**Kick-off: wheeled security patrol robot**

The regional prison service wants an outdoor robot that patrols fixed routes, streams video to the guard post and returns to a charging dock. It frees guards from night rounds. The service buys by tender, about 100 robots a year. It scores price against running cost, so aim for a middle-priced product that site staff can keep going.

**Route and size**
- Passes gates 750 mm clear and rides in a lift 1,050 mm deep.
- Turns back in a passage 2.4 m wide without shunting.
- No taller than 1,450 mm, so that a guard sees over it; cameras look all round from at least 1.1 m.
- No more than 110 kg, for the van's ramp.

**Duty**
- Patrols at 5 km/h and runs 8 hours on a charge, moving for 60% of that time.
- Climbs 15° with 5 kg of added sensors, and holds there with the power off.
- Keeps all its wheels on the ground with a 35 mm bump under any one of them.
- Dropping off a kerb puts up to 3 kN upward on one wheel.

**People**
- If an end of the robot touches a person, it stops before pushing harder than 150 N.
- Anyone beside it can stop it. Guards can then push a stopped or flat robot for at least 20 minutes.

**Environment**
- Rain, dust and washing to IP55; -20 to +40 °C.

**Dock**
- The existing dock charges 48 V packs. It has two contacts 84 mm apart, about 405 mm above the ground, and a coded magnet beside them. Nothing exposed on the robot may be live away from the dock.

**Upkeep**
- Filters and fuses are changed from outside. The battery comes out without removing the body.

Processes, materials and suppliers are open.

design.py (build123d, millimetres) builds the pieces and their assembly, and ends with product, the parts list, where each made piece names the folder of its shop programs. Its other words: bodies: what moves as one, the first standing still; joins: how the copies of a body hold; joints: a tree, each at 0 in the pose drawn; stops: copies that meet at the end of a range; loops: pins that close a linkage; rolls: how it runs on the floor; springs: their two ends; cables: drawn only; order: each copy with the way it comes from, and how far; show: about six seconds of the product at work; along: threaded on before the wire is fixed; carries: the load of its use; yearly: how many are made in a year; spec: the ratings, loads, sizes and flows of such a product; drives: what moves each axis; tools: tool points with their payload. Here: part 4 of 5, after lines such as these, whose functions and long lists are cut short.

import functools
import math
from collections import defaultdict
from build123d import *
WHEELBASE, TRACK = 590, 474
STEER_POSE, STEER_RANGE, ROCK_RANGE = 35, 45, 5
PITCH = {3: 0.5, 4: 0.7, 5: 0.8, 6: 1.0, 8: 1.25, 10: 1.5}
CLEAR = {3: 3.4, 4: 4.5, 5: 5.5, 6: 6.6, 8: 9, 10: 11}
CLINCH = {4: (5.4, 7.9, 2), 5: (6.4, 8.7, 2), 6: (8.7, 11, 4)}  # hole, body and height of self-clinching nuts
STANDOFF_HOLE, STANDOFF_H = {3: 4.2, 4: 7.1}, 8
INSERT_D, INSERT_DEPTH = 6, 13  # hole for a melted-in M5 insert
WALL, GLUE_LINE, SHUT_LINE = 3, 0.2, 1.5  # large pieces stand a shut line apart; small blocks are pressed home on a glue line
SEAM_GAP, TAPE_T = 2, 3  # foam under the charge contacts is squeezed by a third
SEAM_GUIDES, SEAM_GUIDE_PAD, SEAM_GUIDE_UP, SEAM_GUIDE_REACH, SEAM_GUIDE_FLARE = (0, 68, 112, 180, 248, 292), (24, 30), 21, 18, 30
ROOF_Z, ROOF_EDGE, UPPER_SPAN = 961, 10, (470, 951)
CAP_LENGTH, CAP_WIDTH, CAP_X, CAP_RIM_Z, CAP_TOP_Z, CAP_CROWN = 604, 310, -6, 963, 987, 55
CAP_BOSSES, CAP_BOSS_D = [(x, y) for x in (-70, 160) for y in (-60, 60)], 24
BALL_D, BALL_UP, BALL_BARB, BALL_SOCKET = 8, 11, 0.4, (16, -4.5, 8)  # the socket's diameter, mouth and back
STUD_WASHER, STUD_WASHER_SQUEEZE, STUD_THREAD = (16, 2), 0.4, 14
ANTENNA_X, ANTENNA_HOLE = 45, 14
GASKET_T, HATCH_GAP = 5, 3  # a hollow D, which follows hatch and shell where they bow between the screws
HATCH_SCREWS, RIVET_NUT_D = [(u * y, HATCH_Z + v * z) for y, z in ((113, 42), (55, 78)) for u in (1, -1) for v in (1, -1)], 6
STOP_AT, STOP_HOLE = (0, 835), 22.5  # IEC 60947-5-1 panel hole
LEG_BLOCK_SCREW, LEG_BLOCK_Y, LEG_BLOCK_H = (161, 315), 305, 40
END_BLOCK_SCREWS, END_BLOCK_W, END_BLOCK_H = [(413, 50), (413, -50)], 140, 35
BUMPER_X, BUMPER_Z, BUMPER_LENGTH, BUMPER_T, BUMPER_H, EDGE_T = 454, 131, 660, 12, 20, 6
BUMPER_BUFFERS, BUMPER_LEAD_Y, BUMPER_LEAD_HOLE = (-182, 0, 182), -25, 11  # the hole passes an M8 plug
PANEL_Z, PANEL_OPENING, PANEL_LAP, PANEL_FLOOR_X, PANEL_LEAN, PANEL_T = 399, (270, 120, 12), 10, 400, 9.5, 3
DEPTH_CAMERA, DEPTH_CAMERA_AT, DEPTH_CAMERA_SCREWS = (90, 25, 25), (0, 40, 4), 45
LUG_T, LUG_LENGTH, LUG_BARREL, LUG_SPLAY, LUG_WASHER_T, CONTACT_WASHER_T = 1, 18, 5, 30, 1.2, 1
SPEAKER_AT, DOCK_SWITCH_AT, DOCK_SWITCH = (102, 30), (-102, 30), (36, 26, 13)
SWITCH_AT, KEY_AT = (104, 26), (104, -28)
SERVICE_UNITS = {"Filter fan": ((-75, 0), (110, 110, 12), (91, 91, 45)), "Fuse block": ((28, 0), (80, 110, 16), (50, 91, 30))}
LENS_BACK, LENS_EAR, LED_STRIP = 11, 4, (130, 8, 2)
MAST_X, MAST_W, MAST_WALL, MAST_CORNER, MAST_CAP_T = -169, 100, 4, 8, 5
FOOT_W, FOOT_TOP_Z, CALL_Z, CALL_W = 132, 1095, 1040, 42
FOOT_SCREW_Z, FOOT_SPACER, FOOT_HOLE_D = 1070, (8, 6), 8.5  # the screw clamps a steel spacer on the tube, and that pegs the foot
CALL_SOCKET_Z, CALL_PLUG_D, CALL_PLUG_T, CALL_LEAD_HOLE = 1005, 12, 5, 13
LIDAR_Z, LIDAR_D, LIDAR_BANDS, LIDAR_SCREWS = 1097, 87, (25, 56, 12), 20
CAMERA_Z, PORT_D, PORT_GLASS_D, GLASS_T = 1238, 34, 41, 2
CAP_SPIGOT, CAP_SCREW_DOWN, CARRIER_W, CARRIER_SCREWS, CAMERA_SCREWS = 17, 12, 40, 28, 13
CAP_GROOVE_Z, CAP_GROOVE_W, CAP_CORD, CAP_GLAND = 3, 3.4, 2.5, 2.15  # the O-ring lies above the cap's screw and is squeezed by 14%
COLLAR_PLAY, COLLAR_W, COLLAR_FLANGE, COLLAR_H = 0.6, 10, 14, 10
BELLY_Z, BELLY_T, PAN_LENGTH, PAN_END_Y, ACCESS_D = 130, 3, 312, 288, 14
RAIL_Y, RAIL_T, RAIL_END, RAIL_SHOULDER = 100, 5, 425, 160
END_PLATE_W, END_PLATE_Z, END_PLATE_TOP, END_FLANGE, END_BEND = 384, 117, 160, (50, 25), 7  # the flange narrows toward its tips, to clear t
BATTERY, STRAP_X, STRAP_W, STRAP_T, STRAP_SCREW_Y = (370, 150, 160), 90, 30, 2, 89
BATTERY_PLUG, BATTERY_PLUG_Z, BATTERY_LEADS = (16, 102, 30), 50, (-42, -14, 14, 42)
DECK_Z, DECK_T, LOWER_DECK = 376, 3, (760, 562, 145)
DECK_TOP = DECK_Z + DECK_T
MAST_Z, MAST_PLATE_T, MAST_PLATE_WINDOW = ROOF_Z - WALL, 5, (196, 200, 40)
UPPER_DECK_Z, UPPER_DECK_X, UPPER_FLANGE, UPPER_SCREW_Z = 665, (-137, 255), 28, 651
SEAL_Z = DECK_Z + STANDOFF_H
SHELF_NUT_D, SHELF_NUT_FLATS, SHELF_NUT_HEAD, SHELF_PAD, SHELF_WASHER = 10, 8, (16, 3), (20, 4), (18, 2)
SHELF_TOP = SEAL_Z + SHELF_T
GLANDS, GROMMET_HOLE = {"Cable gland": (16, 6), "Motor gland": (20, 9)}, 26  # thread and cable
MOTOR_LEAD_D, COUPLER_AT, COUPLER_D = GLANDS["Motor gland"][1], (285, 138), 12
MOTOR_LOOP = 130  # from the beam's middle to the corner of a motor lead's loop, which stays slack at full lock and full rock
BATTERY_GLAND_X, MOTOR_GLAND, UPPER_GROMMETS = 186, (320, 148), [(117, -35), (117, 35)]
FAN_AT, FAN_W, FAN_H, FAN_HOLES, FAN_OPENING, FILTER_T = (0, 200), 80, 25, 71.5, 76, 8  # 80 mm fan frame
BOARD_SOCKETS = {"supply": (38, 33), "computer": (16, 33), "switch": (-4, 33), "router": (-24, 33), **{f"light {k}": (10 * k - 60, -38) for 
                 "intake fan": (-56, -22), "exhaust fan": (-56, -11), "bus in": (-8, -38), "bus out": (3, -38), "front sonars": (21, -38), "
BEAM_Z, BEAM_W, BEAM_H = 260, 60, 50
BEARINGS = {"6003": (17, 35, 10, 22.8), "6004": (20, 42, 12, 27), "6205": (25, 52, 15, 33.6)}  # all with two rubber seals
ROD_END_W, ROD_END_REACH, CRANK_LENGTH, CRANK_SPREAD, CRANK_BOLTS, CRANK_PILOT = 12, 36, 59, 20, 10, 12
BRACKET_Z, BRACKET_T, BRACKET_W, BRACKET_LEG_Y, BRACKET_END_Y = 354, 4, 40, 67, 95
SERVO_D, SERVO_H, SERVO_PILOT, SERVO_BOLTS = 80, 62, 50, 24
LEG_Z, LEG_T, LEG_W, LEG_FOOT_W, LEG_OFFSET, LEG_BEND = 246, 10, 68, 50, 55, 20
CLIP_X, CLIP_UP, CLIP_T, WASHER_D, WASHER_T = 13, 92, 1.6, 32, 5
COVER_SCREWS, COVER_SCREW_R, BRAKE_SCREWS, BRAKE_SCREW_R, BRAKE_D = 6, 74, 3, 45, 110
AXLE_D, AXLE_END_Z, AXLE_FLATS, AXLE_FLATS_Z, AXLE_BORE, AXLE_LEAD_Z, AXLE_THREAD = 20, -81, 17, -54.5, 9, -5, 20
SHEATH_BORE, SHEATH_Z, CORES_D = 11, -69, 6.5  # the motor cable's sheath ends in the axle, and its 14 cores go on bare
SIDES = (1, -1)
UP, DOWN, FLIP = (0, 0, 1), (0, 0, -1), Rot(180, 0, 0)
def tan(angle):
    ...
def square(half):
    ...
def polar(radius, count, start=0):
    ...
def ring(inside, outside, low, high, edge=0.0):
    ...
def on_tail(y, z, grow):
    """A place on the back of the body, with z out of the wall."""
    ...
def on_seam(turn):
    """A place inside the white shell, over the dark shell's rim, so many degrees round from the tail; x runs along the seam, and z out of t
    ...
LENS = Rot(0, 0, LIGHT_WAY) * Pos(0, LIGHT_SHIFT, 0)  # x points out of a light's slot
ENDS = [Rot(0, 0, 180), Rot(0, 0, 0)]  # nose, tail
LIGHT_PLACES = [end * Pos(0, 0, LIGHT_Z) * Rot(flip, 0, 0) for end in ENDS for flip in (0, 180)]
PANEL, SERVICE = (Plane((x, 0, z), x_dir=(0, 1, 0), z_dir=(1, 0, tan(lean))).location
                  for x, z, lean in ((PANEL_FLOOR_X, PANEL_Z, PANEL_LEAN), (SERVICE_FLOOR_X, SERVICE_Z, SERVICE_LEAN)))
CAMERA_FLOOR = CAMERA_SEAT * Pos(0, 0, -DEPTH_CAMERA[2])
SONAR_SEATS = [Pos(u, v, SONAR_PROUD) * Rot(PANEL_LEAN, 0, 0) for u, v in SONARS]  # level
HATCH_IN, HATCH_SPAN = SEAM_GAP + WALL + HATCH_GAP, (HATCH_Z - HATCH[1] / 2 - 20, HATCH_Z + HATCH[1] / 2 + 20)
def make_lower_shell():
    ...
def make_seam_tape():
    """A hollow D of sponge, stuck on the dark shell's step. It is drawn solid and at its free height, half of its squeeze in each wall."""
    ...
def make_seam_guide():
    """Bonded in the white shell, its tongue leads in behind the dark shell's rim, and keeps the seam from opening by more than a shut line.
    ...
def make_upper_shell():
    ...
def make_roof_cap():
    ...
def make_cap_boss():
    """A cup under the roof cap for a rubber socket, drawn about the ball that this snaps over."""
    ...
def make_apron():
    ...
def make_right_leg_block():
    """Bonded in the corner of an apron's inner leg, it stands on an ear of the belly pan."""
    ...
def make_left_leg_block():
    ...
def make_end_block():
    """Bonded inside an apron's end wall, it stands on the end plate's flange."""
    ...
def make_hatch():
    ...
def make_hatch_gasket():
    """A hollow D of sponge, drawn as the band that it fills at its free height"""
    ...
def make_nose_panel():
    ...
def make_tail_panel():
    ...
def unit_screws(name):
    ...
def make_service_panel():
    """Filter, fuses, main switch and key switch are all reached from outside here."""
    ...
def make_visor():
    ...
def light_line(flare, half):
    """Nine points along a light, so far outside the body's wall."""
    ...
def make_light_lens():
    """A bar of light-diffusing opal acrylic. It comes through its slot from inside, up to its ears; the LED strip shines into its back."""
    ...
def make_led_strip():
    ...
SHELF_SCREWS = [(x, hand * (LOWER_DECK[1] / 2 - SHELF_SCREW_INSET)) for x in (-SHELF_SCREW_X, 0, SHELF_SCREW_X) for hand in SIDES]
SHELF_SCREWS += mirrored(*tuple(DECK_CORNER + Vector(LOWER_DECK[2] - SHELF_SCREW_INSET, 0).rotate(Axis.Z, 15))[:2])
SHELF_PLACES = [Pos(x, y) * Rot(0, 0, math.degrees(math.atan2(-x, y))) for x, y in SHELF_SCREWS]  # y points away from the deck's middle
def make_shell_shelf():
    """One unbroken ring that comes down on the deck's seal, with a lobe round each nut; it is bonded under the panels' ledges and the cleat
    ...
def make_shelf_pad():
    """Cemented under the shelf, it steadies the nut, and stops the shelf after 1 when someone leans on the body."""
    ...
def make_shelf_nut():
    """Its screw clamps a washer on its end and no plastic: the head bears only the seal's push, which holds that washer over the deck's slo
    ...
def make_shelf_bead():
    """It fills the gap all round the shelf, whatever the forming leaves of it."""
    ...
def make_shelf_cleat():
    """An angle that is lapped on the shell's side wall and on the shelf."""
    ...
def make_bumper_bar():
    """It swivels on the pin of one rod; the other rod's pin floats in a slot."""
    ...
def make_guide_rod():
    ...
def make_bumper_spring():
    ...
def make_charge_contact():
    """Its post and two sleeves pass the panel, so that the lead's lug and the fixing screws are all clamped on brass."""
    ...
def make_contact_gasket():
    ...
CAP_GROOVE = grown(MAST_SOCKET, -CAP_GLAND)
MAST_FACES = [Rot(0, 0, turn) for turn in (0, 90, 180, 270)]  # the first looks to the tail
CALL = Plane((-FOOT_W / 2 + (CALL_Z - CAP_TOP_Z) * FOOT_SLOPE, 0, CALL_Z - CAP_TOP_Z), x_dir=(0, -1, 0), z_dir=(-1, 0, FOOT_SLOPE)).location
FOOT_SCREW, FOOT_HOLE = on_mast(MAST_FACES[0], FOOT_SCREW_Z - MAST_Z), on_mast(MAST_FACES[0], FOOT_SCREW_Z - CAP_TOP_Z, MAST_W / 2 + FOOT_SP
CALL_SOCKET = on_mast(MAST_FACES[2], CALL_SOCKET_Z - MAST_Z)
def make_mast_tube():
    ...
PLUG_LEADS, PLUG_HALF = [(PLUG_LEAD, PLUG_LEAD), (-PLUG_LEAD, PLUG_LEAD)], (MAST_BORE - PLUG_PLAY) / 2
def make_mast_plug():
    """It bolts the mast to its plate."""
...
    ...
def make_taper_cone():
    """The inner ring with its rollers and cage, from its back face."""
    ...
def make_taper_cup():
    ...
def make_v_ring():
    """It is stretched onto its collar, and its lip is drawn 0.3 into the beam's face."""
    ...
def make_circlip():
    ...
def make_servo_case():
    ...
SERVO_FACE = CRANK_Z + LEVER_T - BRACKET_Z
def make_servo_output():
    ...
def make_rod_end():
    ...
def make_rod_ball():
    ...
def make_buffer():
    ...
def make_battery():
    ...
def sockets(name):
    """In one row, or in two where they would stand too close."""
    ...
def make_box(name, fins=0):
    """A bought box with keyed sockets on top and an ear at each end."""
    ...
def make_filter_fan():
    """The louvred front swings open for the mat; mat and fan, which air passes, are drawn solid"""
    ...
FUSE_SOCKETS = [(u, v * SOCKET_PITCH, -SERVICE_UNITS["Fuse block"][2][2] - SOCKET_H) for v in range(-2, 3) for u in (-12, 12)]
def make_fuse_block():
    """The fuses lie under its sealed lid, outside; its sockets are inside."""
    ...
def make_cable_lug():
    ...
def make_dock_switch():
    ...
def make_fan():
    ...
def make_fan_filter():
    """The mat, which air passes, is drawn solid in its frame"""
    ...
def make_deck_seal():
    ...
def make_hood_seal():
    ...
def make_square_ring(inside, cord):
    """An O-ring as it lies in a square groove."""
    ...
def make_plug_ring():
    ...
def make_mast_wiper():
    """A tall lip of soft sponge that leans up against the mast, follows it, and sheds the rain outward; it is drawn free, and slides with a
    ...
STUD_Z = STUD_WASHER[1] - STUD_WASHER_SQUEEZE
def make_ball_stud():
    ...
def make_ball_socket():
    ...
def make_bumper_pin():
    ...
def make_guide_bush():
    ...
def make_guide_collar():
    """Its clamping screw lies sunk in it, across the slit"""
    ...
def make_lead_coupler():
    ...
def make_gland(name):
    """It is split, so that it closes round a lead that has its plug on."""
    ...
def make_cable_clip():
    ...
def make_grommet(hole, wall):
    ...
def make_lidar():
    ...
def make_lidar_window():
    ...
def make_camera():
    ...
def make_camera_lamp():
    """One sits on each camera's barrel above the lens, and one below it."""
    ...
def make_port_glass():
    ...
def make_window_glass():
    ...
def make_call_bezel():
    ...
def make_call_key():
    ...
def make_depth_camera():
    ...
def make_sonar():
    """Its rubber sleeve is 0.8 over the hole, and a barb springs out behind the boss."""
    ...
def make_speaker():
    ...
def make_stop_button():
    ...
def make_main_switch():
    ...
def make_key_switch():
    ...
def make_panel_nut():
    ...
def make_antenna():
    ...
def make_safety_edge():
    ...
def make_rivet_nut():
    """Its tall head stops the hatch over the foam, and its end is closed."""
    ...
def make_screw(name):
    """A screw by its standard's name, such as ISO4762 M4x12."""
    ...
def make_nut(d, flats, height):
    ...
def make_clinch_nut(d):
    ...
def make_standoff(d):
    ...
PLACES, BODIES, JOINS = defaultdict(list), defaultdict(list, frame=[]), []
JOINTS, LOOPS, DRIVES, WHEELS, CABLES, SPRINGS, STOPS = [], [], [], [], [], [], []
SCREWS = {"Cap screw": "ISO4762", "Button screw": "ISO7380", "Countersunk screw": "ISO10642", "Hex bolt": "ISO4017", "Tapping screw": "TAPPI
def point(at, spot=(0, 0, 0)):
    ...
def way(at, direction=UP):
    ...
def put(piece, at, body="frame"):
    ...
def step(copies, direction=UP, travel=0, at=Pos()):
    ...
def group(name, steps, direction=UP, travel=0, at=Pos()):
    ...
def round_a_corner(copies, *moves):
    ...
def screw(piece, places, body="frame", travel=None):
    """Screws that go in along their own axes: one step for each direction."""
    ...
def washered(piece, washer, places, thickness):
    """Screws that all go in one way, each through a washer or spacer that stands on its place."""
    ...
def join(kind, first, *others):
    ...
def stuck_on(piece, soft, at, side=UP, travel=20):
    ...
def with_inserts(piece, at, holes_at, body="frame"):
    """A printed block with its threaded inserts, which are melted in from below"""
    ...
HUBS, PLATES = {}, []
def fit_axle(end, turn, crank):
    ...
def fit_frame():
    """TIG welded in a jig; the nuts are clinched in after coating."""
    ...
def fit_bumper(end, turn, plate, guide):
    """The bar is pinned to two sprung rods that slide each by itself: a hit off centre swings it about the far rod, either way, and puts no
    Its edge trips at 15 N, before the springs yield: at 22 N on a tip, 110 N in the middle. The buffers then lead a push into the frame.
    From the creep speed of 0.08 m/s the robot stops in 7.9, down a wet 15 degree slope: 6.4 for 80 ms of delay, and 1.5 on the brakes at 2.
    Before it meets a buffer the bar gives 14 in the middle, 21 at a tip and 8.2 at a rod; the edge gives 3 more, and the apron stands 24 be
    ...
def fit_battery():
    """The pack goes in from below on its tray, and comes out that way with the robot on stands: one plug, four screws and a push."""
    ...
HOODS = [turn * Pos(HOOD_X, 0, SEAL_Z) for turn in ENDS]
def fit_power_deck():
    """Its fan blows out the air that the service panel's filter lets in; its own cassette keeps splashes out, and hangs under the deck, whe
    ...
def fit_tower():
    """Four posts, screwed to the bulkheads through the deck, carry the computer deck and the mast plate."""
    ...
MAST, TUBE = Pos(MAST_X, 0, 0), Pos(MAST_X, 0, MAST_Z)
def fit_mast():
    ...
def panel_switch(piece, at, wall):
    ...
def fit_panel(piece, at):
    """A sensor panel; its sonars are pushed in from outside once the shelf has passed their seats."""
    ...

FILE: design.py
def fit_service_panel():
    panel = put("Service panel", SERVICE)
    steps = [step(panel), *panel_switch("Main switch", SERVICE * Pos(*SWITCH_AT, 0), PANEL_T), *panel_switch("Key switch", SERVICE * Pos(*KEY_AT, 0), PANEL_T)]
    for name, (spot, _, _) in SERVICE_UNITS.items():
        at = SERVICE * Pos(*spot, 0)
        steps += [step(put(name, at), UP, 60, at), *screw("Button screw M4x10", [at * Pos(x, y, -PANEL_T) * FLIP for x, y in unit_screws(name)])]
    return panel, group("service panel", steps, DOWN, 80, SERVICE)


def fit_lower_body():
    """Panels, lights and the shelf are bonded into the dark shell, which then comes down onto the power deck and is screwed to it from below."""
    shell, visor, shelf, bead = put("Lower shell", Pos()), put("Visor", ENDS[0]), put("Shell shelf", Pos(0, 0, SEAL_Z)), put("Shelf bead", Pos())
    service, more = fit_service_panel()
    join("glue", shell, visor, service, bead)
    join("glue", shelf, bead)
    steps, last = [step(shell), step(visor, (-1, 0, 0), 40), *more], []
    for turn, piece in zip(ENDS, ("Nose panel", "Tail panel")):
        (panel, more, sonars), cleat = fit_panel(piece, turn * PANEL), put("Shelf cleat", turn)
        join("glue", shell, panel, cleat)
        join("glue", shelf, panel, cleat)
        steps += [*more, step(cleat, (0, -1, 0), 40, turn)]
        last.append(sonars)
    for at in LIGHT_PLACES:
        lens, strip = put("Light lens", at * LENS), put("LED strip", at * LENS)
        join("glue", lens, shell, strip)
        steps += [step(lens, (-1, 0, 0), 50, at * LENS), step(strip, (-1, 0, 0), 50, at * LENS)]
    nuts = [put("Shelf nut", Pos(0, 0, SHELF_TOP) * at * FLIP) for at in SHELF_PLACES]
    pads = [put("Shelf pad", Pos(0, 0, SEAL_Z - SHELF_PAD[1]) * at) for at in SHELF_PLACES]
    join("glue", shelf, *nuts, *pads)
    ring_steps = [step(shelf), step(nuts, UP, 20), step(pads, DOWN, 20)]
    steps += [*group("shelf", ring_steps, DOWN, 280), {"put": [bead], "in_place": "poured"}, *last, stuck_on(shell, "Seam tape", Pos(), UP, 250)]
    return [*group("lower body", steps, UP, 1200),
            *washered("Button screw M5x12", "Shelf washer", [Pos(x, y, DECK_Z) * FLIP for x, y in SHELF_SCREWS], SHELF_WASHER[1])]


def fit_apron(end, turn):
    """An apron stands on the frame by three bonded blocks, clear of the shell; four screws from below hold it, so that it can be changed by itself."""
    apron, (x, y) = put("Apron", turn), LEG_BLOCK_SCREW
    seats = {"Right leg block": [turn * Pos(x, y, FLOOR_Z)], "Left leg block": [turn * Pos(x, -y, FLOOR_Z)], "End block": [turn * Pos(u, v, END_PLATE_TOP) for u, v in END_BLOCK_SCREWS]}
    steps, screws_at = [step(apron)], []
    for piece, places in seats.items():
        block, more = with_inserts(piece, turn, places)
        join("glue", apron, block)
        steps += group(block, more, DOWN, 90)
        screws_at += [at * Pos(0, 0, -RAIL_T if piece == "End block" else -BELLY_T) * FLIP for at in places]
    moves = [way(turn, move) for move in ((0, 0, 30), (30, 0, 0), (0, 0, 115), (320, 0, 0))]
    return [{"group": end + " apron", "steps": steps}, round_a_corner([f"@{end} apron"], *moves), *screw("Button screw M5x12", screws_at)]


STOP_SEAT = 0.04, 0.3  # a flat head and a flat nut stand off the curved hatch by so much
STOP_BUTTON = on_tail(*STOP_AT, HATCH_IN + WALL + STOP_SEAT[0])
FOOT = MAST * Pos(0, 0, CAP_TOP_Z)


def fit_upper_body():
    """The white shell slides down over the mast, finds the dark one's rim by its guides, and is held by four ball studs from above; the cap snaps onto them, and the mast's foot locks it."""
    shell, antenna, cap, gasket = put("Upper shell", Pos()), put("Antenna", Pos(ANTENNA_X, 0, ROOF_Z)), put("Roof cap", Pos(CAP_X, 0, CAP_RIM_Z)), put("Hatch gasket", Pos())
    join("glue", shell, antenna, gasket)
    top, lid = [step(shell), step(antenna, UP, 20), step(gasket, (1, 0, 0), 60)], [step(cap)]
    top += [stuck_on(shell, "Seam guide", at, way(at, DOWN)) for at in map(on_seam, SEAM_GUIDES)]
    for y, z in HATCH_SCREWS:
        at = on_tail(y, z, SEAM_GAP + WALL)
        nut = put("Rivet nut", at)
        join("crimp", shell, nut)
        top.append(step(nut, UP, 20, at))
    washers, studs = ([put(piece, Pos(x, y, ROOF_Z + z)) for x, y in CAP_BOSSES] for piece, z in (("Sealing washer", 0), ("Ball stud", STUD_Z)))
    for (x, y), stud in zip(CAP_BOSSES, studs):
        boss, catch = (put(piece, Pos(x, y, ROOF_Z + BALL_UP)) for piece in ("Cap boss", "Ball socket"))
        join("glue", boss, cap, catch)
        join("snap", catch, stud)
        lid += [step(boss, DOWN, 30), step(catch, DOWN, 30)]
    collar = put("Mast collar", MAST * Pos(0, 0, ROOF_Z))
    join("glue", shell, collar)
    sealed = [step(collar), stuck_on(collar, "Mast wiper", MAST * Pos(0, 0, ROOF_Z + COLLAR_H))]
    plug = put("Call plug", TUBE * CALL_SOCKET)  # it is pulled off once the foot is lifted by 30
    join("magnet", "Call socket-1", plug)
    foot, call = put("Mast foot", FOOT), [put(piece, FOOT * CALL) for piece in ("Call button", "Call key")]
    join("glue", foot, call[0])
    hatch = [step(put("Hatch", Pos())), *panel_switch("Stop button", STOP_BUTTON, WALL + sum(STOP_SEAT))]
    return [*group("upper body", top, UP, 820), step(washers, UP, 10), step(studs, UP, 20), *group("collar", sealed, UP, 350), *group("roof", lid, UP, 350),
            step(plug, (-1, 0, 0), 10), step(foot, UP, 330), *washered("Button screw M4x12", "Foot spacer", [TUBE * FOOT_SCREW], FOOT_SPACER[1]), step(call, UP, 15, FOOT * CALL),
            *group("hatch", hatch, (1, 0, 0), 100), *screw("Button screw M4x10", [on_tail(y, z, HATCH_IN + WALL) for y, z in HATCH_SCREWS])]


ORDER = [*fit_frame(), *fit_axle("front", ENDS[0], STEER_POSE), *fit_axle("rear", ENDS[1], -STEER_POSE),
         *fit_power_deck(), *fit_tower(), *fit_battery(), *fit_mast(), *fit_lower_body(), *fit_upper_body()]
for end_name, end_turn, end_plates in zip(("front", "rear"), ENDS, PLATES):
    ORDER += [*fit_apron(end_name, end_turn), *fit_bumper(end_name, end_turn, *end_plates)]


# ================================================================ harness
def cable(d, colour, *stations):
    """A cable from corner to corner, bent to three diameters; a corner is a point, or (body, point)."""
    bodies = [s[0] if isinstance(s[0], str) else "frame" for s in stations]
    spots = [Vector(s[1] if isinstance(s[0], str) else s) for s in stations]
    runs = [b - a for a, b in zip(spots, spots[1:])]
    through = [(bodies[0], spots[0], runs[0])]
    wanted = [0, *[max(3 * d * tan(come.get_angle(go) / 2), d) for come, go in zip(runs, runs[1:])], 0]
    room = [min(1, 0.97 * run.length / (a + b + 1e-9)) for run, a, b in zip(runs, wanted, wanted[1:])]
    for k, (body, spot, come, go) in enumerate(zip(bodies[1:], spots[1:], runs, runs[1:])):
        reach = wanted[k + 1] * min(room[k:k + 2])
        through += [(body, spot - come.normalized() * reach, come), (body, spot + go.normalized() * reach, go)]
    through.append((bodies[-1], spots[-1], runs[-1]))
    CABLES.append({"d": d, "finish": colour + " rubber", "through": [[body, [round(v, 1) for v in spot], [round(v, 3) for v in run.normalized()]] for body, spot, run in through]})


def socket(name, k, copy=0):
    return point(PLACES[name][copy], sockets(name)[k])


def on_board(name):
    return point(PLACES["Control board"][0], (*BOARD_SOCKETS[name], 8))


def rise(spot, z):
    return (spot[0], spot[1], z)


def link(d, colour, start, z, *via, to):
    """Up from one socket, along at a height and down into another."""
    cable(d, colour, start, rise(start, z), *[(x, y, z) for x, y in via], rise(to, z), to)


def lead(d, colour, path, z, *via, to):
    """From a part along its own path, then along at a height and down into a socket."""
    last = path[-1][1] if isinstance(path[-1][0], str) else path[-1]
    cable(d, colour, *path, rise(last, z), *[(x, y, z) for x, y in via], rise(to, z), to)


def level(d, colour, path, *via, to):
    """From a part along its own path, on at that height and down along the points of to."""
    z = path[-1][2]
    cable(d, colour, *path, *[(x, y, z) for x, y in via], rise(to[0], z), *to)


def behind(at, u, v, depth, clear):
    return [point(at, (u, v, -depth)), point(at, (u, v, -depth - clear))]


def up_the_panel(u, v, depth):
    """From a terminal behind the tail panel, up and clear of the wall."""
    return [point(PANEL, (u, v, -depth)), point(PANEL, (u, 90, -45))]


def fused(k, clear=35):
    u, v, w = FUSE_SOCKETS[k]
    return behind(SERVICE * Pos(*SERVICE_UNITS["Fuse block"][0], 0), u, v, -w, clear)


def coupled(turn, hand):
    """The plugs under and over one of the deck's couplers."""
    return [point(turn, (COUPLER_AT[0], hand * COUPLER_AT[1], DECK_TOP + z)) for z in (-45, -18, 14)]


TO_BOARD, TO_RELAY, OPEN_SIDE = [(-60, -100), (-70, -170)], [(50, -95), (50, -165)], [(90, 90), (40, 165)]  # ways between the tower's posts and braces
BATTERY_WAYS = [[(x, y, DECK_Z - 25), (BATTERY[0] / 2 + BATTERY_PLUG[0] / 2, y, BATTERY_Z + BATTERY_PLUG_Z + BATTERY_PLUG[2])] for x, y in BATTERY_GLANDS]


def wire_power():
    for k, colour, way_down in zip((0, 1, 3), ("red", "black", "red"), BATTERY_WAYS[1:]):
        level(6, colour, fused(k), to=way_down)
    for k, shift in ((7, -6), (9, 6)):
        cable(6, "red", *fused(k, 45), *behind(SERVICE, SWITCH_AT[0], SWITCH_AT[1] + shift, 34, 50)[::-1])
    for copy, k in enumerate((4, 5)):
        level(8, "red", fused(k), (150, 60), to=[socket("Contactor", 4 + copy)])
        link(8, "red", socket("Contactor", 1 - copy), 535, to=socket("Contactor", 4 + copy, 1))
        link(8, "red", socket("Contactor", 1 - copy, 1), 545, to=socket("Wheel driver", 5, copy))
    level(6, "red", fused(6), (150, 40), *OPEN_SIDE, to=[socket("Converter 24 V", 2)])
    level(6, "red", fused(8, 75), to=[socket("Converter 12 V", 0)])
    link(6, "red", socket("Converter 24 V", 0), 510, (-170, 60), (-170, -20), (50, -20), *TO_RELAY, to=socket("Safety relay", 0))
    link(6, "red", socket("Converter 12 V", 1), 515, (170, 80), *TO_BOARD, to=on_board("supply"))
    for k, (lug, colour) in enumerate(zip(PLACES["Cable lug"], ("red", "black"))):
        path = [point(lug, (0, LUG_LENGTH + along, LUG_BARREL / 2 + inward)) for along, inward in ((0, 0), (20, 0), (65, 35))]
        level(4, colour, path, to=[socket("Charge relay", 1 - k)])
    level(8, "red", fused(2), (150, 70), to=[socket("Charge relay", 4)])
    level(3, "grey", up_the_panel(DOCK_SWITCH_AT[0], DOCK_SWITCH_AT[1] + DOCK_SWITCH[1] / 2, PANEL_T + 7), to=[socket("Charge relay", 2)])


def wire_drives():
    for name, (hub, hand, axle, carrier) in HUBS.items():
        leg, turn, lying = name + " leg", AXLE_END_Z - 66, -LEG_OFFSET - LEG_T - CLIP_T - MOTOR_LEAD_D / 2
        cable(CORES_D, "black", *[(leg, point(hub, spot)) for spot in ((0, -17, AXLE_LEAD_Z), (0, -5, AXLE_LEAD_Z), (0, 0, AXLE_LEAD_Z - 5), (0, 0, SHEATH_Z))])
        path = [(leg, point(hub, spot)) for spot in ((0, 0, SHEATH_Z), (0, 0, turn), (0, turn - lying, lying), (0, -CLIP_UP - 36, lying))]
        slack, out = point(axle, (MOTOR_LOOP, hand * MOTOR_GLAND[1], BEAM_Z + BEAM_H / 2)), point(axle, (MOTOR_GLAND[0] - WHEELBASE / 2, hand * MOTOR_GLAND[1], DECK_Z - 30))
        lead(MOTOR_LEAD_D, "black", [*path, (carrier, slack), out], 462, to=socket("Wheel driver", 6 if out[1] > 0 else 0, "rear" in name))
    for copy, (end, turn, hood, carrier) in enumerate(zip(("front", "rear"), ENDS, HOODS, ("frame", "rock"))):
        for (x, y), colour, z, via, target in zip(HOOD_LEADS, ("red", "grey"), (475, 485), ([] if copy else TO_RELAY, []), (socket("Safety relay", 1 + copy), socket("Wheel driver", 3, copy))):
            side, height = math.copysign(1, y), BRACKET_Z + 48
            loop = [(carrier, point(turn, (WHEELBASE / 2, side * reach, height))) for reach in (SERVO_D / 2 - 4, 78)]
            lead(6, colour, [*loop, *[point(hood, (x, v, height - SEAL_Z)) for v in (side * 78, y)]], z, *via, to=target)
        link(5, "yellow", socket("Safety relay", 3 + copy), 450, *TO_RELAY[::-1], to=socket("Wheel driver", 1, copy))
        link(4, "yellow", socket("Release battery", 1 + copy), 468, to=socket("Wheel driver", 2, copy))
        *under, over = coupled(turn, -1)
        edge = [(end + " bar", point(turn * on_end(BUMPER_LEAD_Y, x))) for x in (BUMPER_X + BUMPER_T, RAIL_END - 30)]
        cable(3, "yellow", *edge, *[point(turn, spot) for spot in ((330, BUMPER_LEAD_Y, BUMPER_Z), (376, -70, 210), (376, -70, under[0][2]))], *under)
        link(3, "yellow", over, 500, *([] if copy else [(-170, -30), (50, -30), *TO_RELAY]), to=socket("Safety relay", 6 + copy))
    for copy, (coil, feedback) in enumerate(((5, 12), (13, 14))):
        link(4, "yellow", socket("Safety relay", coil), 505 - 48 * copy, *TO_RELAY[::-1], to=socket("Contactor", 2, copy))
        link(3, "yellow", socket("Contactor", 3, copy), 494 - 30 * copy, *TO_RELAY, to=socket("Safety relay", feedback))
    cable(5, "yellow", *behind(STOP_BUTTON, 0, 0, 42, 22), (285, 0, 760), (285, -185, 600), rise(socket("Safety relay", 11), 520), socket("Safety relay", 11))
    for shift, via, target in ((-6, [(250, 60)], socket("Safety relay", 10)), (6, [(150, 60), (60, -80)], socket("Release battery", 3))):
        level(5, "yellow", behind(SERVICE, KEY_AT[0] + shift, KEY_AT[1], 42, 45), *via, to=[target])
    link(4, "red", socket("Converter 24 V", 1), 520, (-180, 60), (-180, -60), (-50, -60), to=socket("Release battery", 0))
    link(4, "grey", on_board("bus in"), 445, *TO_BOARD[::-1], to=socket("Wheel driver", 4, 0))
    link(3, "yellow", on_board("field"), 480, to=socket("Safety relay", 8))


def wire_sensors():
    over, under = UPPER_DECK_Z + 115, UPPER_DECK_Z - 45
    lanes = [[(x + u, y + v) for u, v in polar(6.5, 7)] for x, y in UPPER_GROMMETS]
    left, right = lanes

    def upstairs(d, colour, path, lane, target, via=()):
        x, y = lane.pop()
        cable(d, colour, *path, rise(path[-1], under), *[rise(spot, under) for spot in via], (x, y, under), (x, y, over), rise(target, over), target)

    for d, name, target in ((5, "computer", "Computer"), (4, "switch", "Network switch"), (4, "router", "Router")):
        upstairs(d, "red", [on_board(name)], left, socket(target, 0), TO_BOARD[::-1])
    upstairs(4, "grey", [on_board("bus out")], left, socket("Computer", 8), TO_BOARD[::-1])
    upstairs(4, "grey", [socket("Wheel driver", 4, 1)], right, socket("Computer", 11))
    upstairs(6, "grey", BATTERY_WAYS[0][::-1], left, socket("Computer", 12))
    upstairs(3, "grey", [socket("Inertial unit", 0)], left, socket("Computer", 1))
    upstairs(3, "grey", [socket("Charge relay", 3)], right, socket("Computer", 15))
    upstairs(3, "yellow", [socket("Safety relay", 9)], left, socket("Computer", 14), [(170, -80)])
    for turn, k in zip(ENDS, (2, 13)):
        upstairs(5, "blue", [*behind(turn * PANEL * CAMERA_FLOOR, 0, 0, 0, 45), point(turn, (270, -10, 500))], right, socket("Computer", k), [point(turn, (170, -50, 0))])
    upstairs(3, "grey", [*up_the_panel(SPEAKER_AT[0], SPEAKER_AT[1] + 14, PANEL_T + 16), (250, 90, 500)], right, socket("Computer", 9))
    link(5, "blue", socket("Computer", 10), over, to=socket("Network switch", 2))
    link(5, "blue", socket("Network switch", 3), over - 20, to=socket("Router", 1))
    cable(4, "black", (ANTENNA_X, 0, ROOF_Z), (ANTENNA_X, 0, 850), rise(socket("Router", 2), 850), socket("Router", 2))
    lead(6, "blue", [(MAST_X, 0, LIDAR_Z)], over + 40, to=socket("Network switch", 1))
    for k, face in enumerate(MAST_FACES):
        board = point(MAST * face, (CARRIER_W / 2 + 0.8, 0, CAMERA_Z - 16))
        x, y = PLUG_LEADS[k // 2]
        x, y, (u, v) = MAST_X + x + (2 if k % 2 else -2), y, polar(9, 4, 45)[k]
        lead(3, "blue", [board, rise(board, CAMERA_Z - 38), (x, y, CAMERA_Z - 38), (x, y, LIDAR_Z - 45), (MAST_X + u, v, MAST_Z + 45)], over + 20, to=socket("Computer", 3 + k))
    at = TUBE * CALL_SOCKET
    loop = [(0, CALL_Z - CALL_SOCKET_Z, 3), (38, 25, 3), (38, -8, 3), (CALL_PLUG_D / 2, 0, 3)]  # slack, so that the foot lifts before its plug is pulled
    cable(2.5, "grey", point(FOOT * CALL), *[point(at, spot) for spot in loop])
    lead(2.5, "grey", [point(at, (0, 0, -2 * MAST_WALL)), (MAST_X - 12, 0, CALL_SOCKET_Z)], over + 10, to=socket("Computer", 7))
    for turn, name in zip(ENDS, ("front sonars", "rear sonars")):
        first, middle, last = (behind(turn * PANEL * seat, 0, 0, 16, 20) for seat in SONAR_SEATS)
        for other in (first, last):  # one moulded harness with three plugs
            cable(2.5, "grey", *other, *middle[::-1])
        *below, above = coupled(turn, 1)
        cable(4, "grey", *last, point(turn, (345, 115, below[0][2])), *below)
        link(4, "grey", above, 490, (point(turn, (290, 0, 0))[0], -235), to=on_board(name))
    for k, at in enumerate(LIGHT_PLACES, 1):
        x, y = light_line(-LENS_BACK - LED_STRIP[2], 0)[0]
        start, inside = (point(at * LENS, (x - clear, y, 0)) for clear in (0, 25))
        lead(2.5, "white", [start, inside], 448 + 3 * k, *([(inside[0] * 0.78, -228)] if inside[1] > 0 else []), to=on_board(f"light {k}"))
    link(2.5, "white", (FAN_AT[0] + FAN_OPENING / 2, FAN_AT[1], DECK_TOP + FAN_H), 465, *TO_BOARD, to=on_board("exhaust fan"))
    (u, v), _, body = SERVICE_UNITS["Filter fan"]
    level(2.5, "white", behind(SERVICE, u - 40, v - 40, body[2], 20), (170, -170), to=[on_board("intake fan")])


wire_power()
wire_drives()
wire_sensors()


def copies(piece, shape):
    return [at * shape for at in PLACES[piece]]


def screws(piece):
    kind, _, size = piece.rpartition(" ")
    return copies(piece, make_screw(f"{SCREWS[kind]} {size}"))


if __name__ == "__main__":
    assembly = Compound(children=[
        *copies("Rail", make_rail()),  # Rail
        *copies("Belly pan", make_belly_pan()),  # Belly pan
        *copies("Axle seat", make_axle_seat()),  # Axle seat
        *copies("End plate", make_end_plate()),  # End plate
        *copies("Guide plate", make_guide_plate()),  # Guide plate

        *copies("Clinch nut M6", make_clinch_nut(6)),  # Clinch nut M6
        *copies("Bulkhead", make_bulkhead()),  # Bulkhead
        *copies("Axle beam", make_axle_beam()),  # Axle beam
        *copies("Kingpin", make_kingpin()),  # Kingpin
        *copies("Taper cone", make_taper_cone()),  # Taper cone
        *copies("Taper cup", make_taper_cup()),  # Taper cup
        *copies("Seal collar", make_seal_collar()),  # Seal collar
        *copies("V-ring", make_v_ring()),  # V-ring
        *copies("Inner spacer", make_inner_spacer()),  # Inner spacer
        *copies("Circlip", make_circlip()),  # Circlip
        *copies("Leg", make_leg()),  # Leg
        *copies("Steering arm", make_steering_arm()),  # Steering arm
        *copies("End washer", make_end_washer()),  # End washer
        *copies("Wheel axle", make_wheel_axle()),  # Wheel axle
        *copies("Hub shell", make_hub_shell()),  # Hub shell
        *copies("Hub cover", make_hub_cover()),  # Hub cover
        *copies("Stator", make_stator()),  # Stator
        *copies("Winding", make_winding()),  # Winding
        *copies("Hall board", make_hall_board()),  # Hall board
        *copies("Magnet ring", make_magnet_ring()),  # Magnet ring
        *copies("Encoder ring", make_encoder_ring()),  # Encoder ring
        *copies("Tyre", make_tyre()),  # Tyre
        *copies("Shaft seal", make_shaft_seal()),  # Shaft seal
        *copies("Bearing 6003 inner ring", make_inner_ring("6003")),  # Bearing 6003 inner ring
        *copies("Bearing 6003 outer ring", make_outer_ring("6003")),  # Bearing 6003 outer ring
        *copies("Bearing 6004 inner ring", make_inner_ring("6004")),  # Bearing 6004 inner ring
        *copies("Bearing 6004 outer ring", make_outer_ring("6004")),  # Bearing 6004 outer ring
        *copies("Motor lead bush", ring(MOTOR_LEAD_D + 0.1, SHEATH_BORE - 0.1, -5, 0, 0.3)),  # Motor lead bush
        *copies("Core bush", ring(CORES_D + 0.5, AXLE_BORE - 0.1, -4, 0, 0.3)),  # Core bush
        *copies("Key", make_key()),  # Key
        *copies("Brake magnet", make_brake_magnet()),  # Brake magnet
        *copies("Brake armature", make_brake_armature()),  # Brake armature
        *copies("Seal sleeve", make_seal_sleeve()),  # Seal sleeve
        *copies("Axle washer", ring(21, 37, 0, 3)),  # Axle washer
        *copies("Axle nut", make_nut(AXLE_D, 30, 10)),  # Axle nut
        *copies("Cable clip", make_cable_clip()),  # Cable clip
        *copies("Servo case", make_servo_case()),  # Servo case
        *copies("Servo output", make_servo_output()),  # Servo output
        *copies("Servo bracket", make_servo_bracket()),  # Servo bracket
        *copies("Crank", make_crank()),  # Crank
        *copies("Lock nut", make_nut(8, 13, 4)),  # Lock nut
        *copies("Rod end", make_rod_end()),  # Rod end
        *copies("Rod end ball", make_rod_ball()),  # Rod end ball
        *copies("Pivot tube", make_pivot_tube()),  # Pivot tube
        *copies("Pillow block", make_pillow_block()),  # Pillow block
        *copies("Bearing 6205 inner ring", make_inner_ring("6205")),  # Bearing 6205 inner ring
        *copies("Bearing 6205 outer ring", make_outer_ring("6205")),  # Bearing 6205 outer ring
        *copies("Centring spring", make_centring_spring()),  # Centring spring
        *copies("Buffer", make_buffer()),  # Buffer
        *copies("Lower deck", make_lower_deck()),  # Lower deck
        *copies("Standoff M3", make_standoff(3)),  # Standoff M3
        *copies("Standoff M4", make_standoff(4)),  # Standoff M4
        *copies("Clinch nut M4", make_clinch_nut(4)),  # Clinch nut M4
        *copies("Clinch nut M5", make_clinch_nut(5)),  # Clinch nut M5
        *copies("Cable gland", make_gland("Cable gland")),  # Cable gland
        *copies("Gland nut", make_nut(GLANDS["Cable gland"][0], 22, 5)),  # Gland nut
        *copies("Motor gland", make_gland("Motor gland")),  # Motor gland
        *copies("Motor gland nut", make_nut(GLANDS["Motor gland"][0], 26, 5)),  # Motor gland nut
        *copies("Lead coupler", make_lead_coupler()),  # Lead coupler
        *copies("Coupler nut", make_nut(COUPLER_D, 15, 3)),  # Coupler nut
        *copies("Deck seal", make_deck_seal()),  # Deck seal
        *copies("Hood seal", make_hood_seal()),  # Hood seal
        *copies("Wheel driver", make_box("Wheel driver", fins=10)),  # Wheel driver
        *copies("Converter 24 V", make_box("Converter 24 V", fins=10)),  # Converter 24 V
        *copies("Converter 12 V", make_box("Converter 12 V", fins=10)),  # Converter 12 V
        *copies("Charge relay", make_box("Charge relay")),  # Charge relay
        *copies("Release battery", make_box("Release battery")),  # Release battery
        *copies("Contactor", make_box("Contactor")),  # Contactor
        *copies("Safety relay", make_box("Safety relay")),  # Safety relay
        *copies("Inertial unit", make_box("Inertial unit")),  # Inertial unit
        *copies("Fan filter", make_fan_filter()),  # Fan filter
        *copies("Fan", make_fan()),  # Fan
        *copies("Control board", make_control_board()),  # Control board
        *copies("Servo hood", make_servo_hood()),  # Servo hood
        *copies("Filter door", make_filter_door()),  # Filter door
        *copies("Upper deck", make_upper_deck()),  # Upper deck
        *copies("Grommet", make_grommet(GROMMET_HOLE, DECK_T)),  # Grommet
        *copies("Split grommet", make_grommet(BUMPER_LEAD_HOLE, RAIL_T)),  # Split grommet
        *copies("Computer", make_box("Computer", fins=16)),  # Computer
        *copies("Network switch", make_box("Network switch")),  # Network switch
        *copies("Router", make_box("Router")),  # Router
        *copies("Post", make_post()),  # Post
        *copies("Brace", make_brace()),  # Brace
        *copies("Mast plate", make_mast_plate()),  # Mast plate
        *copies("Battery tray", make_battery_tray()),  # Battery tray
        *copies("Battery mat", make_battery_mat()),  # Battery mat
        *copies("Battery", make_battery()),  # Battery
        *copies("Battery strap", make_battery_strap()),  # Battery strap
        *copies("Tray stud", make_tray_stud()),  # Tray stud
        *copies("Mast tube", make_mast_tube()),  # Mast tube
        *copies("Mast cap", make_mast_cap()),  # Mast cap
        *copies("Mast plug", make_mast_plug()),  # Mast plug
        *copies("Lidar seat", make_lidar_seat()),  # Lidar seat
        *copies("Call socket", ring(0, CALL_PLUG_D - 0.1, -2 * MAST_WALL, 0)),  # Call socket
        *copies("Call plug", ring(0, CALL_PLUG_D, 0, CALL_PLUG_T)),  # Call plug
        *copies("Lidar", make_lidar()),  # Lidar
        *copies("Lidar window", make_lidar_window()),  # Lidar window
        *copies("Cap O-ring", make_square_ring(CAP_GROOVE, CAP_CORD)),  # Cap O-ring
        *copies("Camera carrier", make_camera_carrier()),  # Camera carrier
        *copies("Camera", make_camera()),  # Camera
        *copies("Camera lamp", make_camera_lamp()),  # Camera lamp
        *copies("Port glass", make_port_glass()),  # Port glass
        *copies("Window glass", make_window_glass()),  # Window glass
        *copies("Lower shell", make_lower_shell()),  # Lower shell
        *copies("Visor", make_visor()),  # Visor
        *copies("Apron", make_apron()),  # Apron
        *copies("Right leg block", make_right_leg_block()),  # Right leg block
        *copies("Left leg block", make_left_leg_block()),  # Left leg block
        *copies("End block", make_end_block()),  # End block
        *copies("Bumper bar", make_bumper_bar()),  # Bumper bar
        *copies("Safety edge", make_safety_edge()),  # Safety edge
        *copies("Guide rod", make_guide_rod()),  # Guide rod
        *copies("Bumper pin", make_bumper_pin()),  # Bumper pin
        *copies("Guide bush", make_guide_bush()),  # Guide bush
        *copies("Guide collar", make_guide_collar()),  # Guide collar
        *copies("Bumper spring", make_bumper_spring()),  # Bumper spring
        *copies("Nose panel", make_nose_panel()),  # Nose panel
        *copies("Ultrasonic sensor", make_sonar()),  # Ultrasonic sensor
        *copies("Depth camera", make_depth_camera()),  # Depth camera
        *copies("Plug O-ring", make_plug_ring()),  # Plug O-ring
        *copies("Tail panel", make_tail_panel()),  # Tail panel
        *copies("Speaker", make_speaker()),  # Speaker
        *copies("Charge contact", make_charge_contact()),  # Charge contact
        *copies("Contact gasket", make_contact_gasket()),  # Contact gasket
        *copies("Contact washer", ring(4.3, 12, 0, CONTACT_WASHER_T)),  # Contact washer
        *copies("Cable lug", make_cable_lug()),  # Cable lug
        *copies("Lug washer", ring(5.3, 11, 0, LUG_WASHER_T)),  # Lug washer
        *copies("Dock switch", make_dock_switch()),  # Dock switch
        *copies("Service panel", make_service_panel()),  # Service panel
        *copies("Filter fan", make_filter_fan()),  # Filter fan
        *copies("Fuse block", make_fuse_block()),  # Fuse block
        *copies("Key switch", make_key_switch()),  # Key switch
        *copies("Main switch", make_main_switch()),  # Main switch
        *copies("Panel nut", make_panel_nut()),  # Panel nut
        *copies("Light lens", make_light_lens()),  # Light lens
        *copies("LED strip", make_led_strip()),  # LED strip
        *copies("Shell shelf", make_shell_shelf()),  # Shell shelf
        *copies("Shelf nut", make_shelf_nut()),  # Shelf nut
        *copies("Shelf pad", make_shelf_pad()),  # Shelf pad
        *copies("Shelf washer", ring(CLEAR[5], SHELF_WASHER[0], 0, SHELF_WASHER[1])),  # Shelf washer
        *copies("Shelf cleat", make_shelf_cleat()),  # Shelf cleat
        *copies("Shelf bead", make_shelf_bead()),  # Shelf bead
        *copies("Seam tape", make_seam_tape()),  # Seam tape
        *copies("Upper shell", make_upper_shell()),  # Upper shell
        *copies("Seam guide", make_seam_guide()),  # Seam guide
        *copies("Antenna", make_antenna()),  # Antenna
        *copies("Roof cap", make_roof_cap()),  # Roof cap
        *copies("Hatch gasket", make_hatch_gasket()),  # Hatch gasket
        *copies("Rivet nut", make_rivet_nut()),  # Rivet nut
        *copies("Cap boss", make_cap_boss()),  # Cap boss
        *copies("Threaded insert", ring(5, INSERT_D, -8, 0)),  # Threaded insert
        *copies("Ball stud", make_ball_stud()),  # Ball stud
        *copies("Ball socket", make_ball_socket()),  # Ball socket
        *copies("Sealing washer", ring(5, STUD_WASHER[0], 0, STUD_WASHER[1])),  # Sealing washer
        *copies("Mast collar", make_mast_collar()),  # Mast collar
        *copies("Mast wiper", make_mast_wiper()),  # Mast wiper
        *copies("Mast foot", make_mast_foot()),  # Mast foot
        *copies("Foot spacer", ring(4.3, FOOT_SPACER[0], 0, FOOT_SPACER[1])),  # Foot spacer
        *copies("Call button", make_call_bezel()),  # Call button
        *copies("Call key", make_call_key()),  # Call key
        *copies("Hatch", make_hatch()),  # Hatch
        *copies("Stop button", make_stop_button()),  # Stop button
        *screws("Button screw M4x10"),  # Button screw M4x10
        *screws("Button screw M4x12"),  # Button screw M4x12
        *screws("Button screw M4x35"),  # Button screw M4x35
        *screws("Button screw M4x8"),  # Button screw M4x8
        *screws("Button screw M5x12"),  # Button screw M5x12
        *screws("Button screw M5x8"),  # Button screw M5x8
        *screws("Button screw M6x10"),  # Button screw M6x10
        *screws("Button screw M6x12"),  # Button screw M6x12
        *screws("Button screw M6x16"),  # Button screw M6x16
        *screws("Button screw M6x20"),  # Button screw M6x20
        *screws("Button screw M8x20"),  # Button screw M8x20
        *screws("Cap screw M3x8"),  # Cap screw M3x8
        *screws("Cap screw M4x20"),  # Cap screw M4x20
        *screws("Cap screw M5x16"),  # Cap screw M5x16
        *screws("Cap screw M8x12"),  # Cap screw M8x12
        *screws("Cap screw M8x25"),  # Cap screw M8x25
        *screws("Cap screw M8x60"),  # Cap screw M8x60
        *screws("Countersunk screw M4x12"),  # Countersunk screw M4x12
        *screws("Countersunk screw M6x16"),  # Countersunk screw M6x16
        *screws("Countersunk screw M6x20"),  # Countersunk screw M6x20
        *screws("Hex bolt M10x20"),  # Hex bolt M10x20
        *screws("Tapping screw 2.2x6.5"),  # Tapping screw 2.2x6.5
        *screws("Threaded rod M8x150"),  # Threaded rod M8x150
    ])


def made(material, finish, *names):
    return {name: {"folder": name.lower().replace(" ", "_"), "material": material, "finish": finish} for name in names}


def bought(what, finish, grams, material=None, **more):
    return {"bought": what, "finish": finish, "grams": grams, **({"material": material} if material else {}), **more}


def holes(d, spots, z, depth):
    return [{"male": False, "d": d, "pitch": PITCH[d], "from": [x, y, z], "to": [x, y, z + depth]} for x, y in spots]


def fine_thread(male, d, pitch, low, high):
    return [{"male": male, "d": d, "pitch": pitch, "from": [0, 0, high], "to": [0, 0, low]}]


DARK, BLACK, ANODISED = "#252931 plastic", "#1c1d20 paint", "#222326 anodised"
MOTOR = "frameless outer-rotor motor 48 V 250 W 15 N m: stator 125 x 28 with Hall and encoder board, 30-pole magnet ring 140 x 30"
SERVO = "servo actuator 24 V 60 W, 100:1 planetary gearbox, 20 N m, 12-bit absolute encoder, CAN, IP65"
LIDAR = "16-beam lidar 12 V 8 W, 87 x 93, IP67"
CAMERA = "wide-angle USB camera module 32 x 32 with two LED illuminators, 5 V 2 W"
FOAM_TAPE = "self-adhesive closed-cell EPDM foam seal {}"
CALL_BUTTON = "lit membrane call button 42 x 42, IP67"
TAPER_BEARING = "tapered roller bearing 32005 X, 25 x 47 x 15"

product = {
    "name": "Outdoor patrol robot",
    "yearly": 100,
    "pieces": {
        **made("ASA", "#f2f4f7 plastic", "Upper shell", "Roof cap", "Hatch"),
        **made("ASA", DARK, "Lower shell", "Apron", "Mast foot", "Shell shelf", "Shelf pad", "Servo hood"),
        **made("PA12", DARK, "Nose panel", "Tail panel", "Service panel", "Camera carrier", "Mast collar", "Shelf cleat", "Right leg block", "Left leg block", "End block"),
        **made("PA12", "#5a5f69 plastic", "Visor"),
        **made("PA12", "white plastic", "Cap boss", "Seam guide"),
        **made("acrylic", "white plastic", "Light lens"),
        **made("aluminium 5052-H32", BLACK, "Belly pan", "Filter door", "Rail", "Bulkhead", "Axle seat", "End plate", "Guide plate", "Battery tray"),
        **made("aluminium 5052-H32", "aluminium", "Lower deck", "Upper deck", "Mast plate"),
        **made("aluminium 6061-T6", "aluminium", "Post", "Brace", "Pillow block", "Mast plug", "Lidar seat"),
        **made("aluminium 6061-T6", ANODISED, "Axle beam", "Hub shell", "Hub cover", "Mast cap", "Bumper bar", "Guide rod", "Seal collar"),
        **made("aluminium 6063-T6", ANODISED, "Mast tube"),
        **made("steel C45", "zinc steel", "Kingpin", "Wheel axle", "Pivot tube"),
        **made("mild steel S235", "zinc steel", "Steering arm", "Crank", "Servo bracket", "Battery strap"),
        **made("structural steel S355", BLACK, "Leg"),
        **made("structural steel S355", "zinc steel", "End washer"),
        **made("stainless steel 304", "stainless steel", "Centring spring", "Bumper spring"),
        **made("stainless steel 303", "stainless steel", "Inner spacer", "Seal sleeve", "Tray stud", "Shelf nut"),
        **made("brass C360", "nickel", "Charge contact"),
        **made("foam", "black foam", "Battery mat", "Contact gasket"),
        **made("FR4", "green", "Control board"),
        "Tyre": bought("cellular rubber tyre 225 x 76 with block tread", "#232323 rubber", 1000, "rubber"),
        "Stator": bought(MOTOR, "steel", 1250),
        "Winding": bought(MOTOR, "copper", 110),
        "Hall board": bought(MOTOR, "green plastic", 30),
        "Encoder ring": bought("magnetic encoder ring 46 x 62 x 2.5, 32 pole pairs", "blackened steel", 20),
        "Magnet ring": bought(MOTOR, "nickel", 620),
        "Brake magnet": bought("permanent-magnet power-off brake 24 V 15 W 20 N m, field 110", "blackened steel", 760),
        "Brake armature": bought("power-off brake armature on its leaf spring and carrier, 110 x 37", "steel", 290, threads=holes(4, polar(BRAKE_SCREW_R, BRAKE_SCREWS), -32, 6.2)),
        "Key": bought("parallel key DIN 6885 A 6 x 6 x 40", "steel", 11, "steel C45"),
        "Shaft seal": bought("radial lip seal 25 x 35 x 7", "black rubber", 6, "rubber NBR"),
        "Taper cone": bought(TAPER_BEARING, "steel", 80),
        "Taper cup": bought(TAPER_BEARING, "steel", 35),
        "V-ring": bought("V-ring seal VA 45", "black rubber", 5, "rubber NBR"),
        "Guide bush": bought("flanged polymer plain bearing 14 x 16 x 8", "grey plastic", 1, "acetal (POM)"),
        "Guide collar": bought("aluminium clamp collar 14 x 30 x 11, slit, with its screw", "aluminium", 17),
        "Bumper pin": bought("centre-grooved pin ISO 8742 4 x 20", "stainless steel", 2, "stainless steel 303"),
        "Cable lug": bought("crimped ring lug DIN 46234 5-2.5, tinned", "tin", 1, "copper"),
        "Lug washer": bought("conical spring washer DIN 6796 M5, drawn pressed flat", "stainless steel", 0.7, "stainless spring steel 301"),
        "Contact washer": bought("large washer ISO 7093 M4", "stainless steel", 0.8, "stainless steel 304"),
        "Shelf washer": bought("extra large washer ISO 7094 M5", "stainless steel", 3.6, "stainless steel 304"),
        "Foot spacer": bought("spacer 4.3 x 8 x 6", "stainless steel", 1.7, "stainless steel 303"),
        "Ball stud": bought("flanged ball stud 8, M5 x 14", "stainless steel", 7, threads=fine_thread(True, 5, PITCH[5], -STUD_THREAD, 0)),
        "Ball socket": bought("rubber cover socket 16 for an 8 ball stud", "black rubber", 2, "rubber EPDM"),
        "Sealing washer": bought("sealing washer 5 x 16 x 2", "black rubber", 0.5, "rubber EPDM"),
        "Circlip": bought("circlip DIN 472 47 x 1.75", "blackened steel", 7, "spring steel", flexible=True),
        "Servo case": bought(SERVO, ANODISED, 800, threads=holes(4, square(SERVO_BOLTS), 0, 10)),
        "Servo output": bought(SERVO, "steel", 150, threads=holes(5, square(CRANK_BOLTS), SERVO_FACE, 11)),
        "Rod end": bought("rod end M8, ISO 12240-4", "zinc steel", 36, threads=[{"male": False, "d": 8, "pitch": PITCH[8], "from": [ROD_END_REACH, 0, 0], "to": [ROD_END_REACH - 20, 0, 0]}]),
        "Rod end ball": bought("rod end M8, ISO 12240-4", "chrome", 9),
        "Buffer": bought("rubber buffer 20 x 10 with M6 stud", "black rubber", 9, "rubber", threads=[{"male": True, "d": 6, "pitch": PITCH[6], "from": [0, 0, 0], "to": [0, 0, -10]}]),
        "Battery": bought("lithium-ion battery pack 48 V 30 Ah with protection board, thermistor, heater, charge port and CAN, IP65", "#2456a8 plastic", 10500),
        "Wheel driver": bought("twin brushless servo driver 48 V, 2 x 15 A, 30 A peak, with brake outputs, brake release input and CAN", ANODISED, 430),
        "Converter 24 V": bought("DC converter 48 V to 24 V 12 A", "aluminium", 420),
        "Converter 12 V": bought("DC converter 48 V to 12 V 10 A", "aluminium", 380),
        "Fuse block": bought("58 V fuse block with sealed lid and minus bar, IP66: main fuse 40 A, branches 20, 20, 10 and 5 A, charge 15 A", "black plastic", 230, threads=holes(4, unit_screws("Fuse block"), 0, 8)),
        "Charge relay": bought("two-pole relay 60 V 20 A, 48 V coil, with signal contact", "black plastic", 120),
        "Dock switch": bought("coded magnetic switch 60 V, IP67", "black plastic", 20),
        "Release battery": bought("24 V 1.5 Ah LiFePO4 back-up module with charger, protection board, thermistor and self-resetting 5 A breaker", "#2456a8 plastic", 440),
        "Key switch": bought("key switch 22 mm, 24 V 6 A, reset / run / release, IP65", "chrome", 60, threads=fine_thread(True, 22, 1, -16, 0)),
        "Contactor": bought("two-pole contactor 48 V 2 x 40 A, 24 V coil, with mirror contact (IEC 60947-4-1) and a precharge that its coil switches", "black plastic", 300),
        "Safety relay": bought("configurable two-channel safety relay 24 V 12 A with speed and direction monitor, contactor feedback, pulse-checked sinking inputs, muting and reset", "yellow plastic", 300),
        "Inertial unit": bought("inertial unit, USB 5 V", "#d2691e plastic", 50),
        "Computer": bought("fanless computer 12 V 45 W with two CAN ports, digital inputs, two isolated 24 V sourcing outputs, USB and audio", ANODISED, 1700),
        "Network switch": bought("Ethernet switch 12 V, with power for the lidar", "grey paint", 220),
        "Router": bought("LTE, Wi-Fi and GNSS router 12 V 5 W", "grey paint", 240),
        "Fan": bought("fan 80 x 25, 12 V 2 W", "black plastic", 80),
        "Filter fan": bought("filter fan 12 V 2 W for a 92 cut-out, mat changed from outside, IP55", "black plastic", 170, threads=holes(4, unit_screws("Filter fan"), 0, 8)),
        "Fan filter": bought("air filter cassette for an 80 fan, with stepped corners and its face seal, IP55", "black plastic", 12),
        **{name: bought(f"split cable gland M{d} x 1.5 for a {lead_d} cable, with its face seal, IP66", "black plastic", lead_d, threads=fine_thread(True, d, 1.5, -9, 0))
           for name, (d, lead_d) in GLANDS.items()},
        **{name: bought(f"gland lock nut M{d} x 1.5", "black plastic", 2, threads=fine_thread(False, d, 1.5, 0, 5)) for name, (d, _) in zip(("Gland nut", "Motor gland nut"), GLANDS.values())},
        "Lead coupler": bought("panel feed-through coupler for M8 plugs, 8 poles, with its face seal, IP67", "nickel", 12, threads=fine_thread(True, COUPLER_D, 1, -9, 0)),
        "Coupler nut": bought("panel nut M12 x 1", "nickel", 2, threads=fine_thread(False, COUPLER_D, 1, 0, 3)),
        "Cable clip": bought("rubber-lined P-clip 9, M5", "stainless steel", 3),
        "Grommet": bought("grommet 20 x 26", "black rubber", 3, "rubber EPDM"),
        "Split grommet": bought("split grommet 5 x 11", "black rubber", 1, "rubber EPDM"),
        "Motor lead bush": bought("cable bush 9 x 11 x 5, potted in", "black rubber", 0.2, "rubber EPDM"),
        "Core bush": bought("cable bush 7 x 9 x 4", "black rubber", 0.1, "rubber EPDM"),
        "Call socket": bought("flush socket 12 with a steel face, 4 poles, IP67", "nickel", 4, "stainless steel 430"),
        "Call plug": bought("flat magnet plug 12, 4 poles, on the call button's lead", "black plastic", 3),
        "Lidar": bought(LIDAR, "aluminium", 440, threads=holes(4, square(LIDAR_SCREWS), 0, 9)),
        "Lidar window": bought(LIDAR, "#0e0f12 plastic", 40),
        "Camera": bought(CAMERA, "black plastic", 20),
        "Camera lamp": bought(CAMERA, "white plastic", 1),
        "Port glass": bought("coated glass window 40 x 2", "clear", 6, "glass"),
        "Window glass": bought("glass window 81 x 97 x 2, anti-reflective at 905 nm", "clear", 39, "glass"),
        "Call button": bought(CALL_BUTTON, "#c3cf8a plastic", 5),
        "Call key": bought(CALL_BUTTON, "#4c5a32 plastic", 1),
        "Depth camera": bought("stereo depth camera 90 x 25 x 25, USB 5 V, IP65", "#15161a plastic", 75,
                               threads=holes(3, [(hand * DEPTH_CAMERA_SCREWS / 2, 0) for hand in SIDES], -DEPTH_CAMERA[2], 7)),
        "Ultrasonic sensor": bought("ultrasonic sensor 12 V in a rubber sleeve, IP67", DARK, 12, "rubber EPDM"),
        "Speaker": bought("waterproof speaker 50 mm 5 W with microphone", "black plastic", 45),
        "Antenna": bought("LTE, Wi-Fi and GNSS antenna puck 80 x 16", "black plastic", 90),
        "LED strip": bought("flexible LED strip 12 V 2 W, white", "white plastic", 4),
        "Safety edge": bought("pressure-sensitive safety edge 20 x 6, trips at 15 N", "#3a3b3e rubber", 95, "rubber EPDM"),
        "Main switch": bought("rotary main switch 60 V 50 A, 22 mm, IP65", "black plastic", 70, threads=fine_thread(True, 22, 1, -16, 0)),
        "Stop button": bought("emergency stop button 22 mm, two NC contacts, IP65", "red plastic", 55, threads=fine_thread(True, 22, 1, -16, 0)),
        "Panel nut": bought("panel nut M22 x 1", "black plastic", 3, threads=fine_thread(False, 22, 1, -6, 0)),
        "Hatch gasket": bought(FOAM_TAPE.format("8 x 5, hollow D, closing force 0.15 N/mm"), "black foam", 6, "foam"),
        "Seam tape": bought(FOAM_TAPE.format("12 x 12, hollow D"), "black foam", 85, "foam"),
        "Deck seal": bought(FOAM_TAPE.format("8 x 8, hollow D, closing force 0.15 N/mm"), "black foam", 32, "foam"),
        "Hood seal": bought(FOAM_TAPE.format("8 x 8, hollow D, closing force 0.15 N/mm"), "black foam", 9, "foam"),
        "Mast wiper": bought("wiper lip profile 12 x 12 of closed-cell EPDM sponge, spliced to a square frame", "black foam", 15, "foam"),
        "Shelf bead": bought("polyurethane adhesive sealant, gunned", "black rubber", 30, "rubber"),
        "Cap O-ring": bought("O-ring 110 x 2.5, laid in a square groove", "black rubber", 2, "rubber EPDM"),
        "Plug O-ring": {"bought": "ORING 17x2"},
        "Rivet nut": bought(f"closed rivet nut M4 with a {HATCH_GAP} spacer head", "stainless steel", 2, threads=holes(4, [(0, 0)], -9, 9 + HATCH_GAP)),
        "Axle washer": {"bought": "ISO7089 M20"},
        "Axle nut": {"bought": "ISO4035 M20x1.5"},
        "Lock nut": {"bought": "ISO4035 M8"},
        **{f"Clinch nut M{d}": {"bought": f"CLINCH M{d}"} for d in CLINCH},
        **{f"Standoff M{d}": {"bought": f"STANDOFF M{d}x{STANDOFF_H}"} for d in STANDOFF_HOLE},
        "Threaded insert": {"bought": "INSERT M5x8"},
        **{f"Bearing {size} {which} ring": {"bought": f"BEARING {size}"} for size in BEARINGS for which in ("inner", "outer")},
        **{name: {"bought": f"{SCREWS[kind]} {size}", "finish": "stainless steel"} for name in PLACES for kind, _, size in [name.rpartition(" ")] if kind in SCREWS},
    },
    "bodies": dict(BODIES),
    "joins": JOINS,
    "joints": JOINTS,
    "loops": LOOPS,
    "stops": STOPS,
    "springs": SPRINGS,
    "drives": DRIVES,
    "tools": [{"on": "Upper deck-1", "at": [0, 0, UPPER_DECK_Z + DECK_T], "payload_kg": 5}],
    "carries": [{"on": ["Upper deck-1"], "newtons": 50}],
    "rolls": {"along": [-1, 0, 0], "wheels": WHEELS},
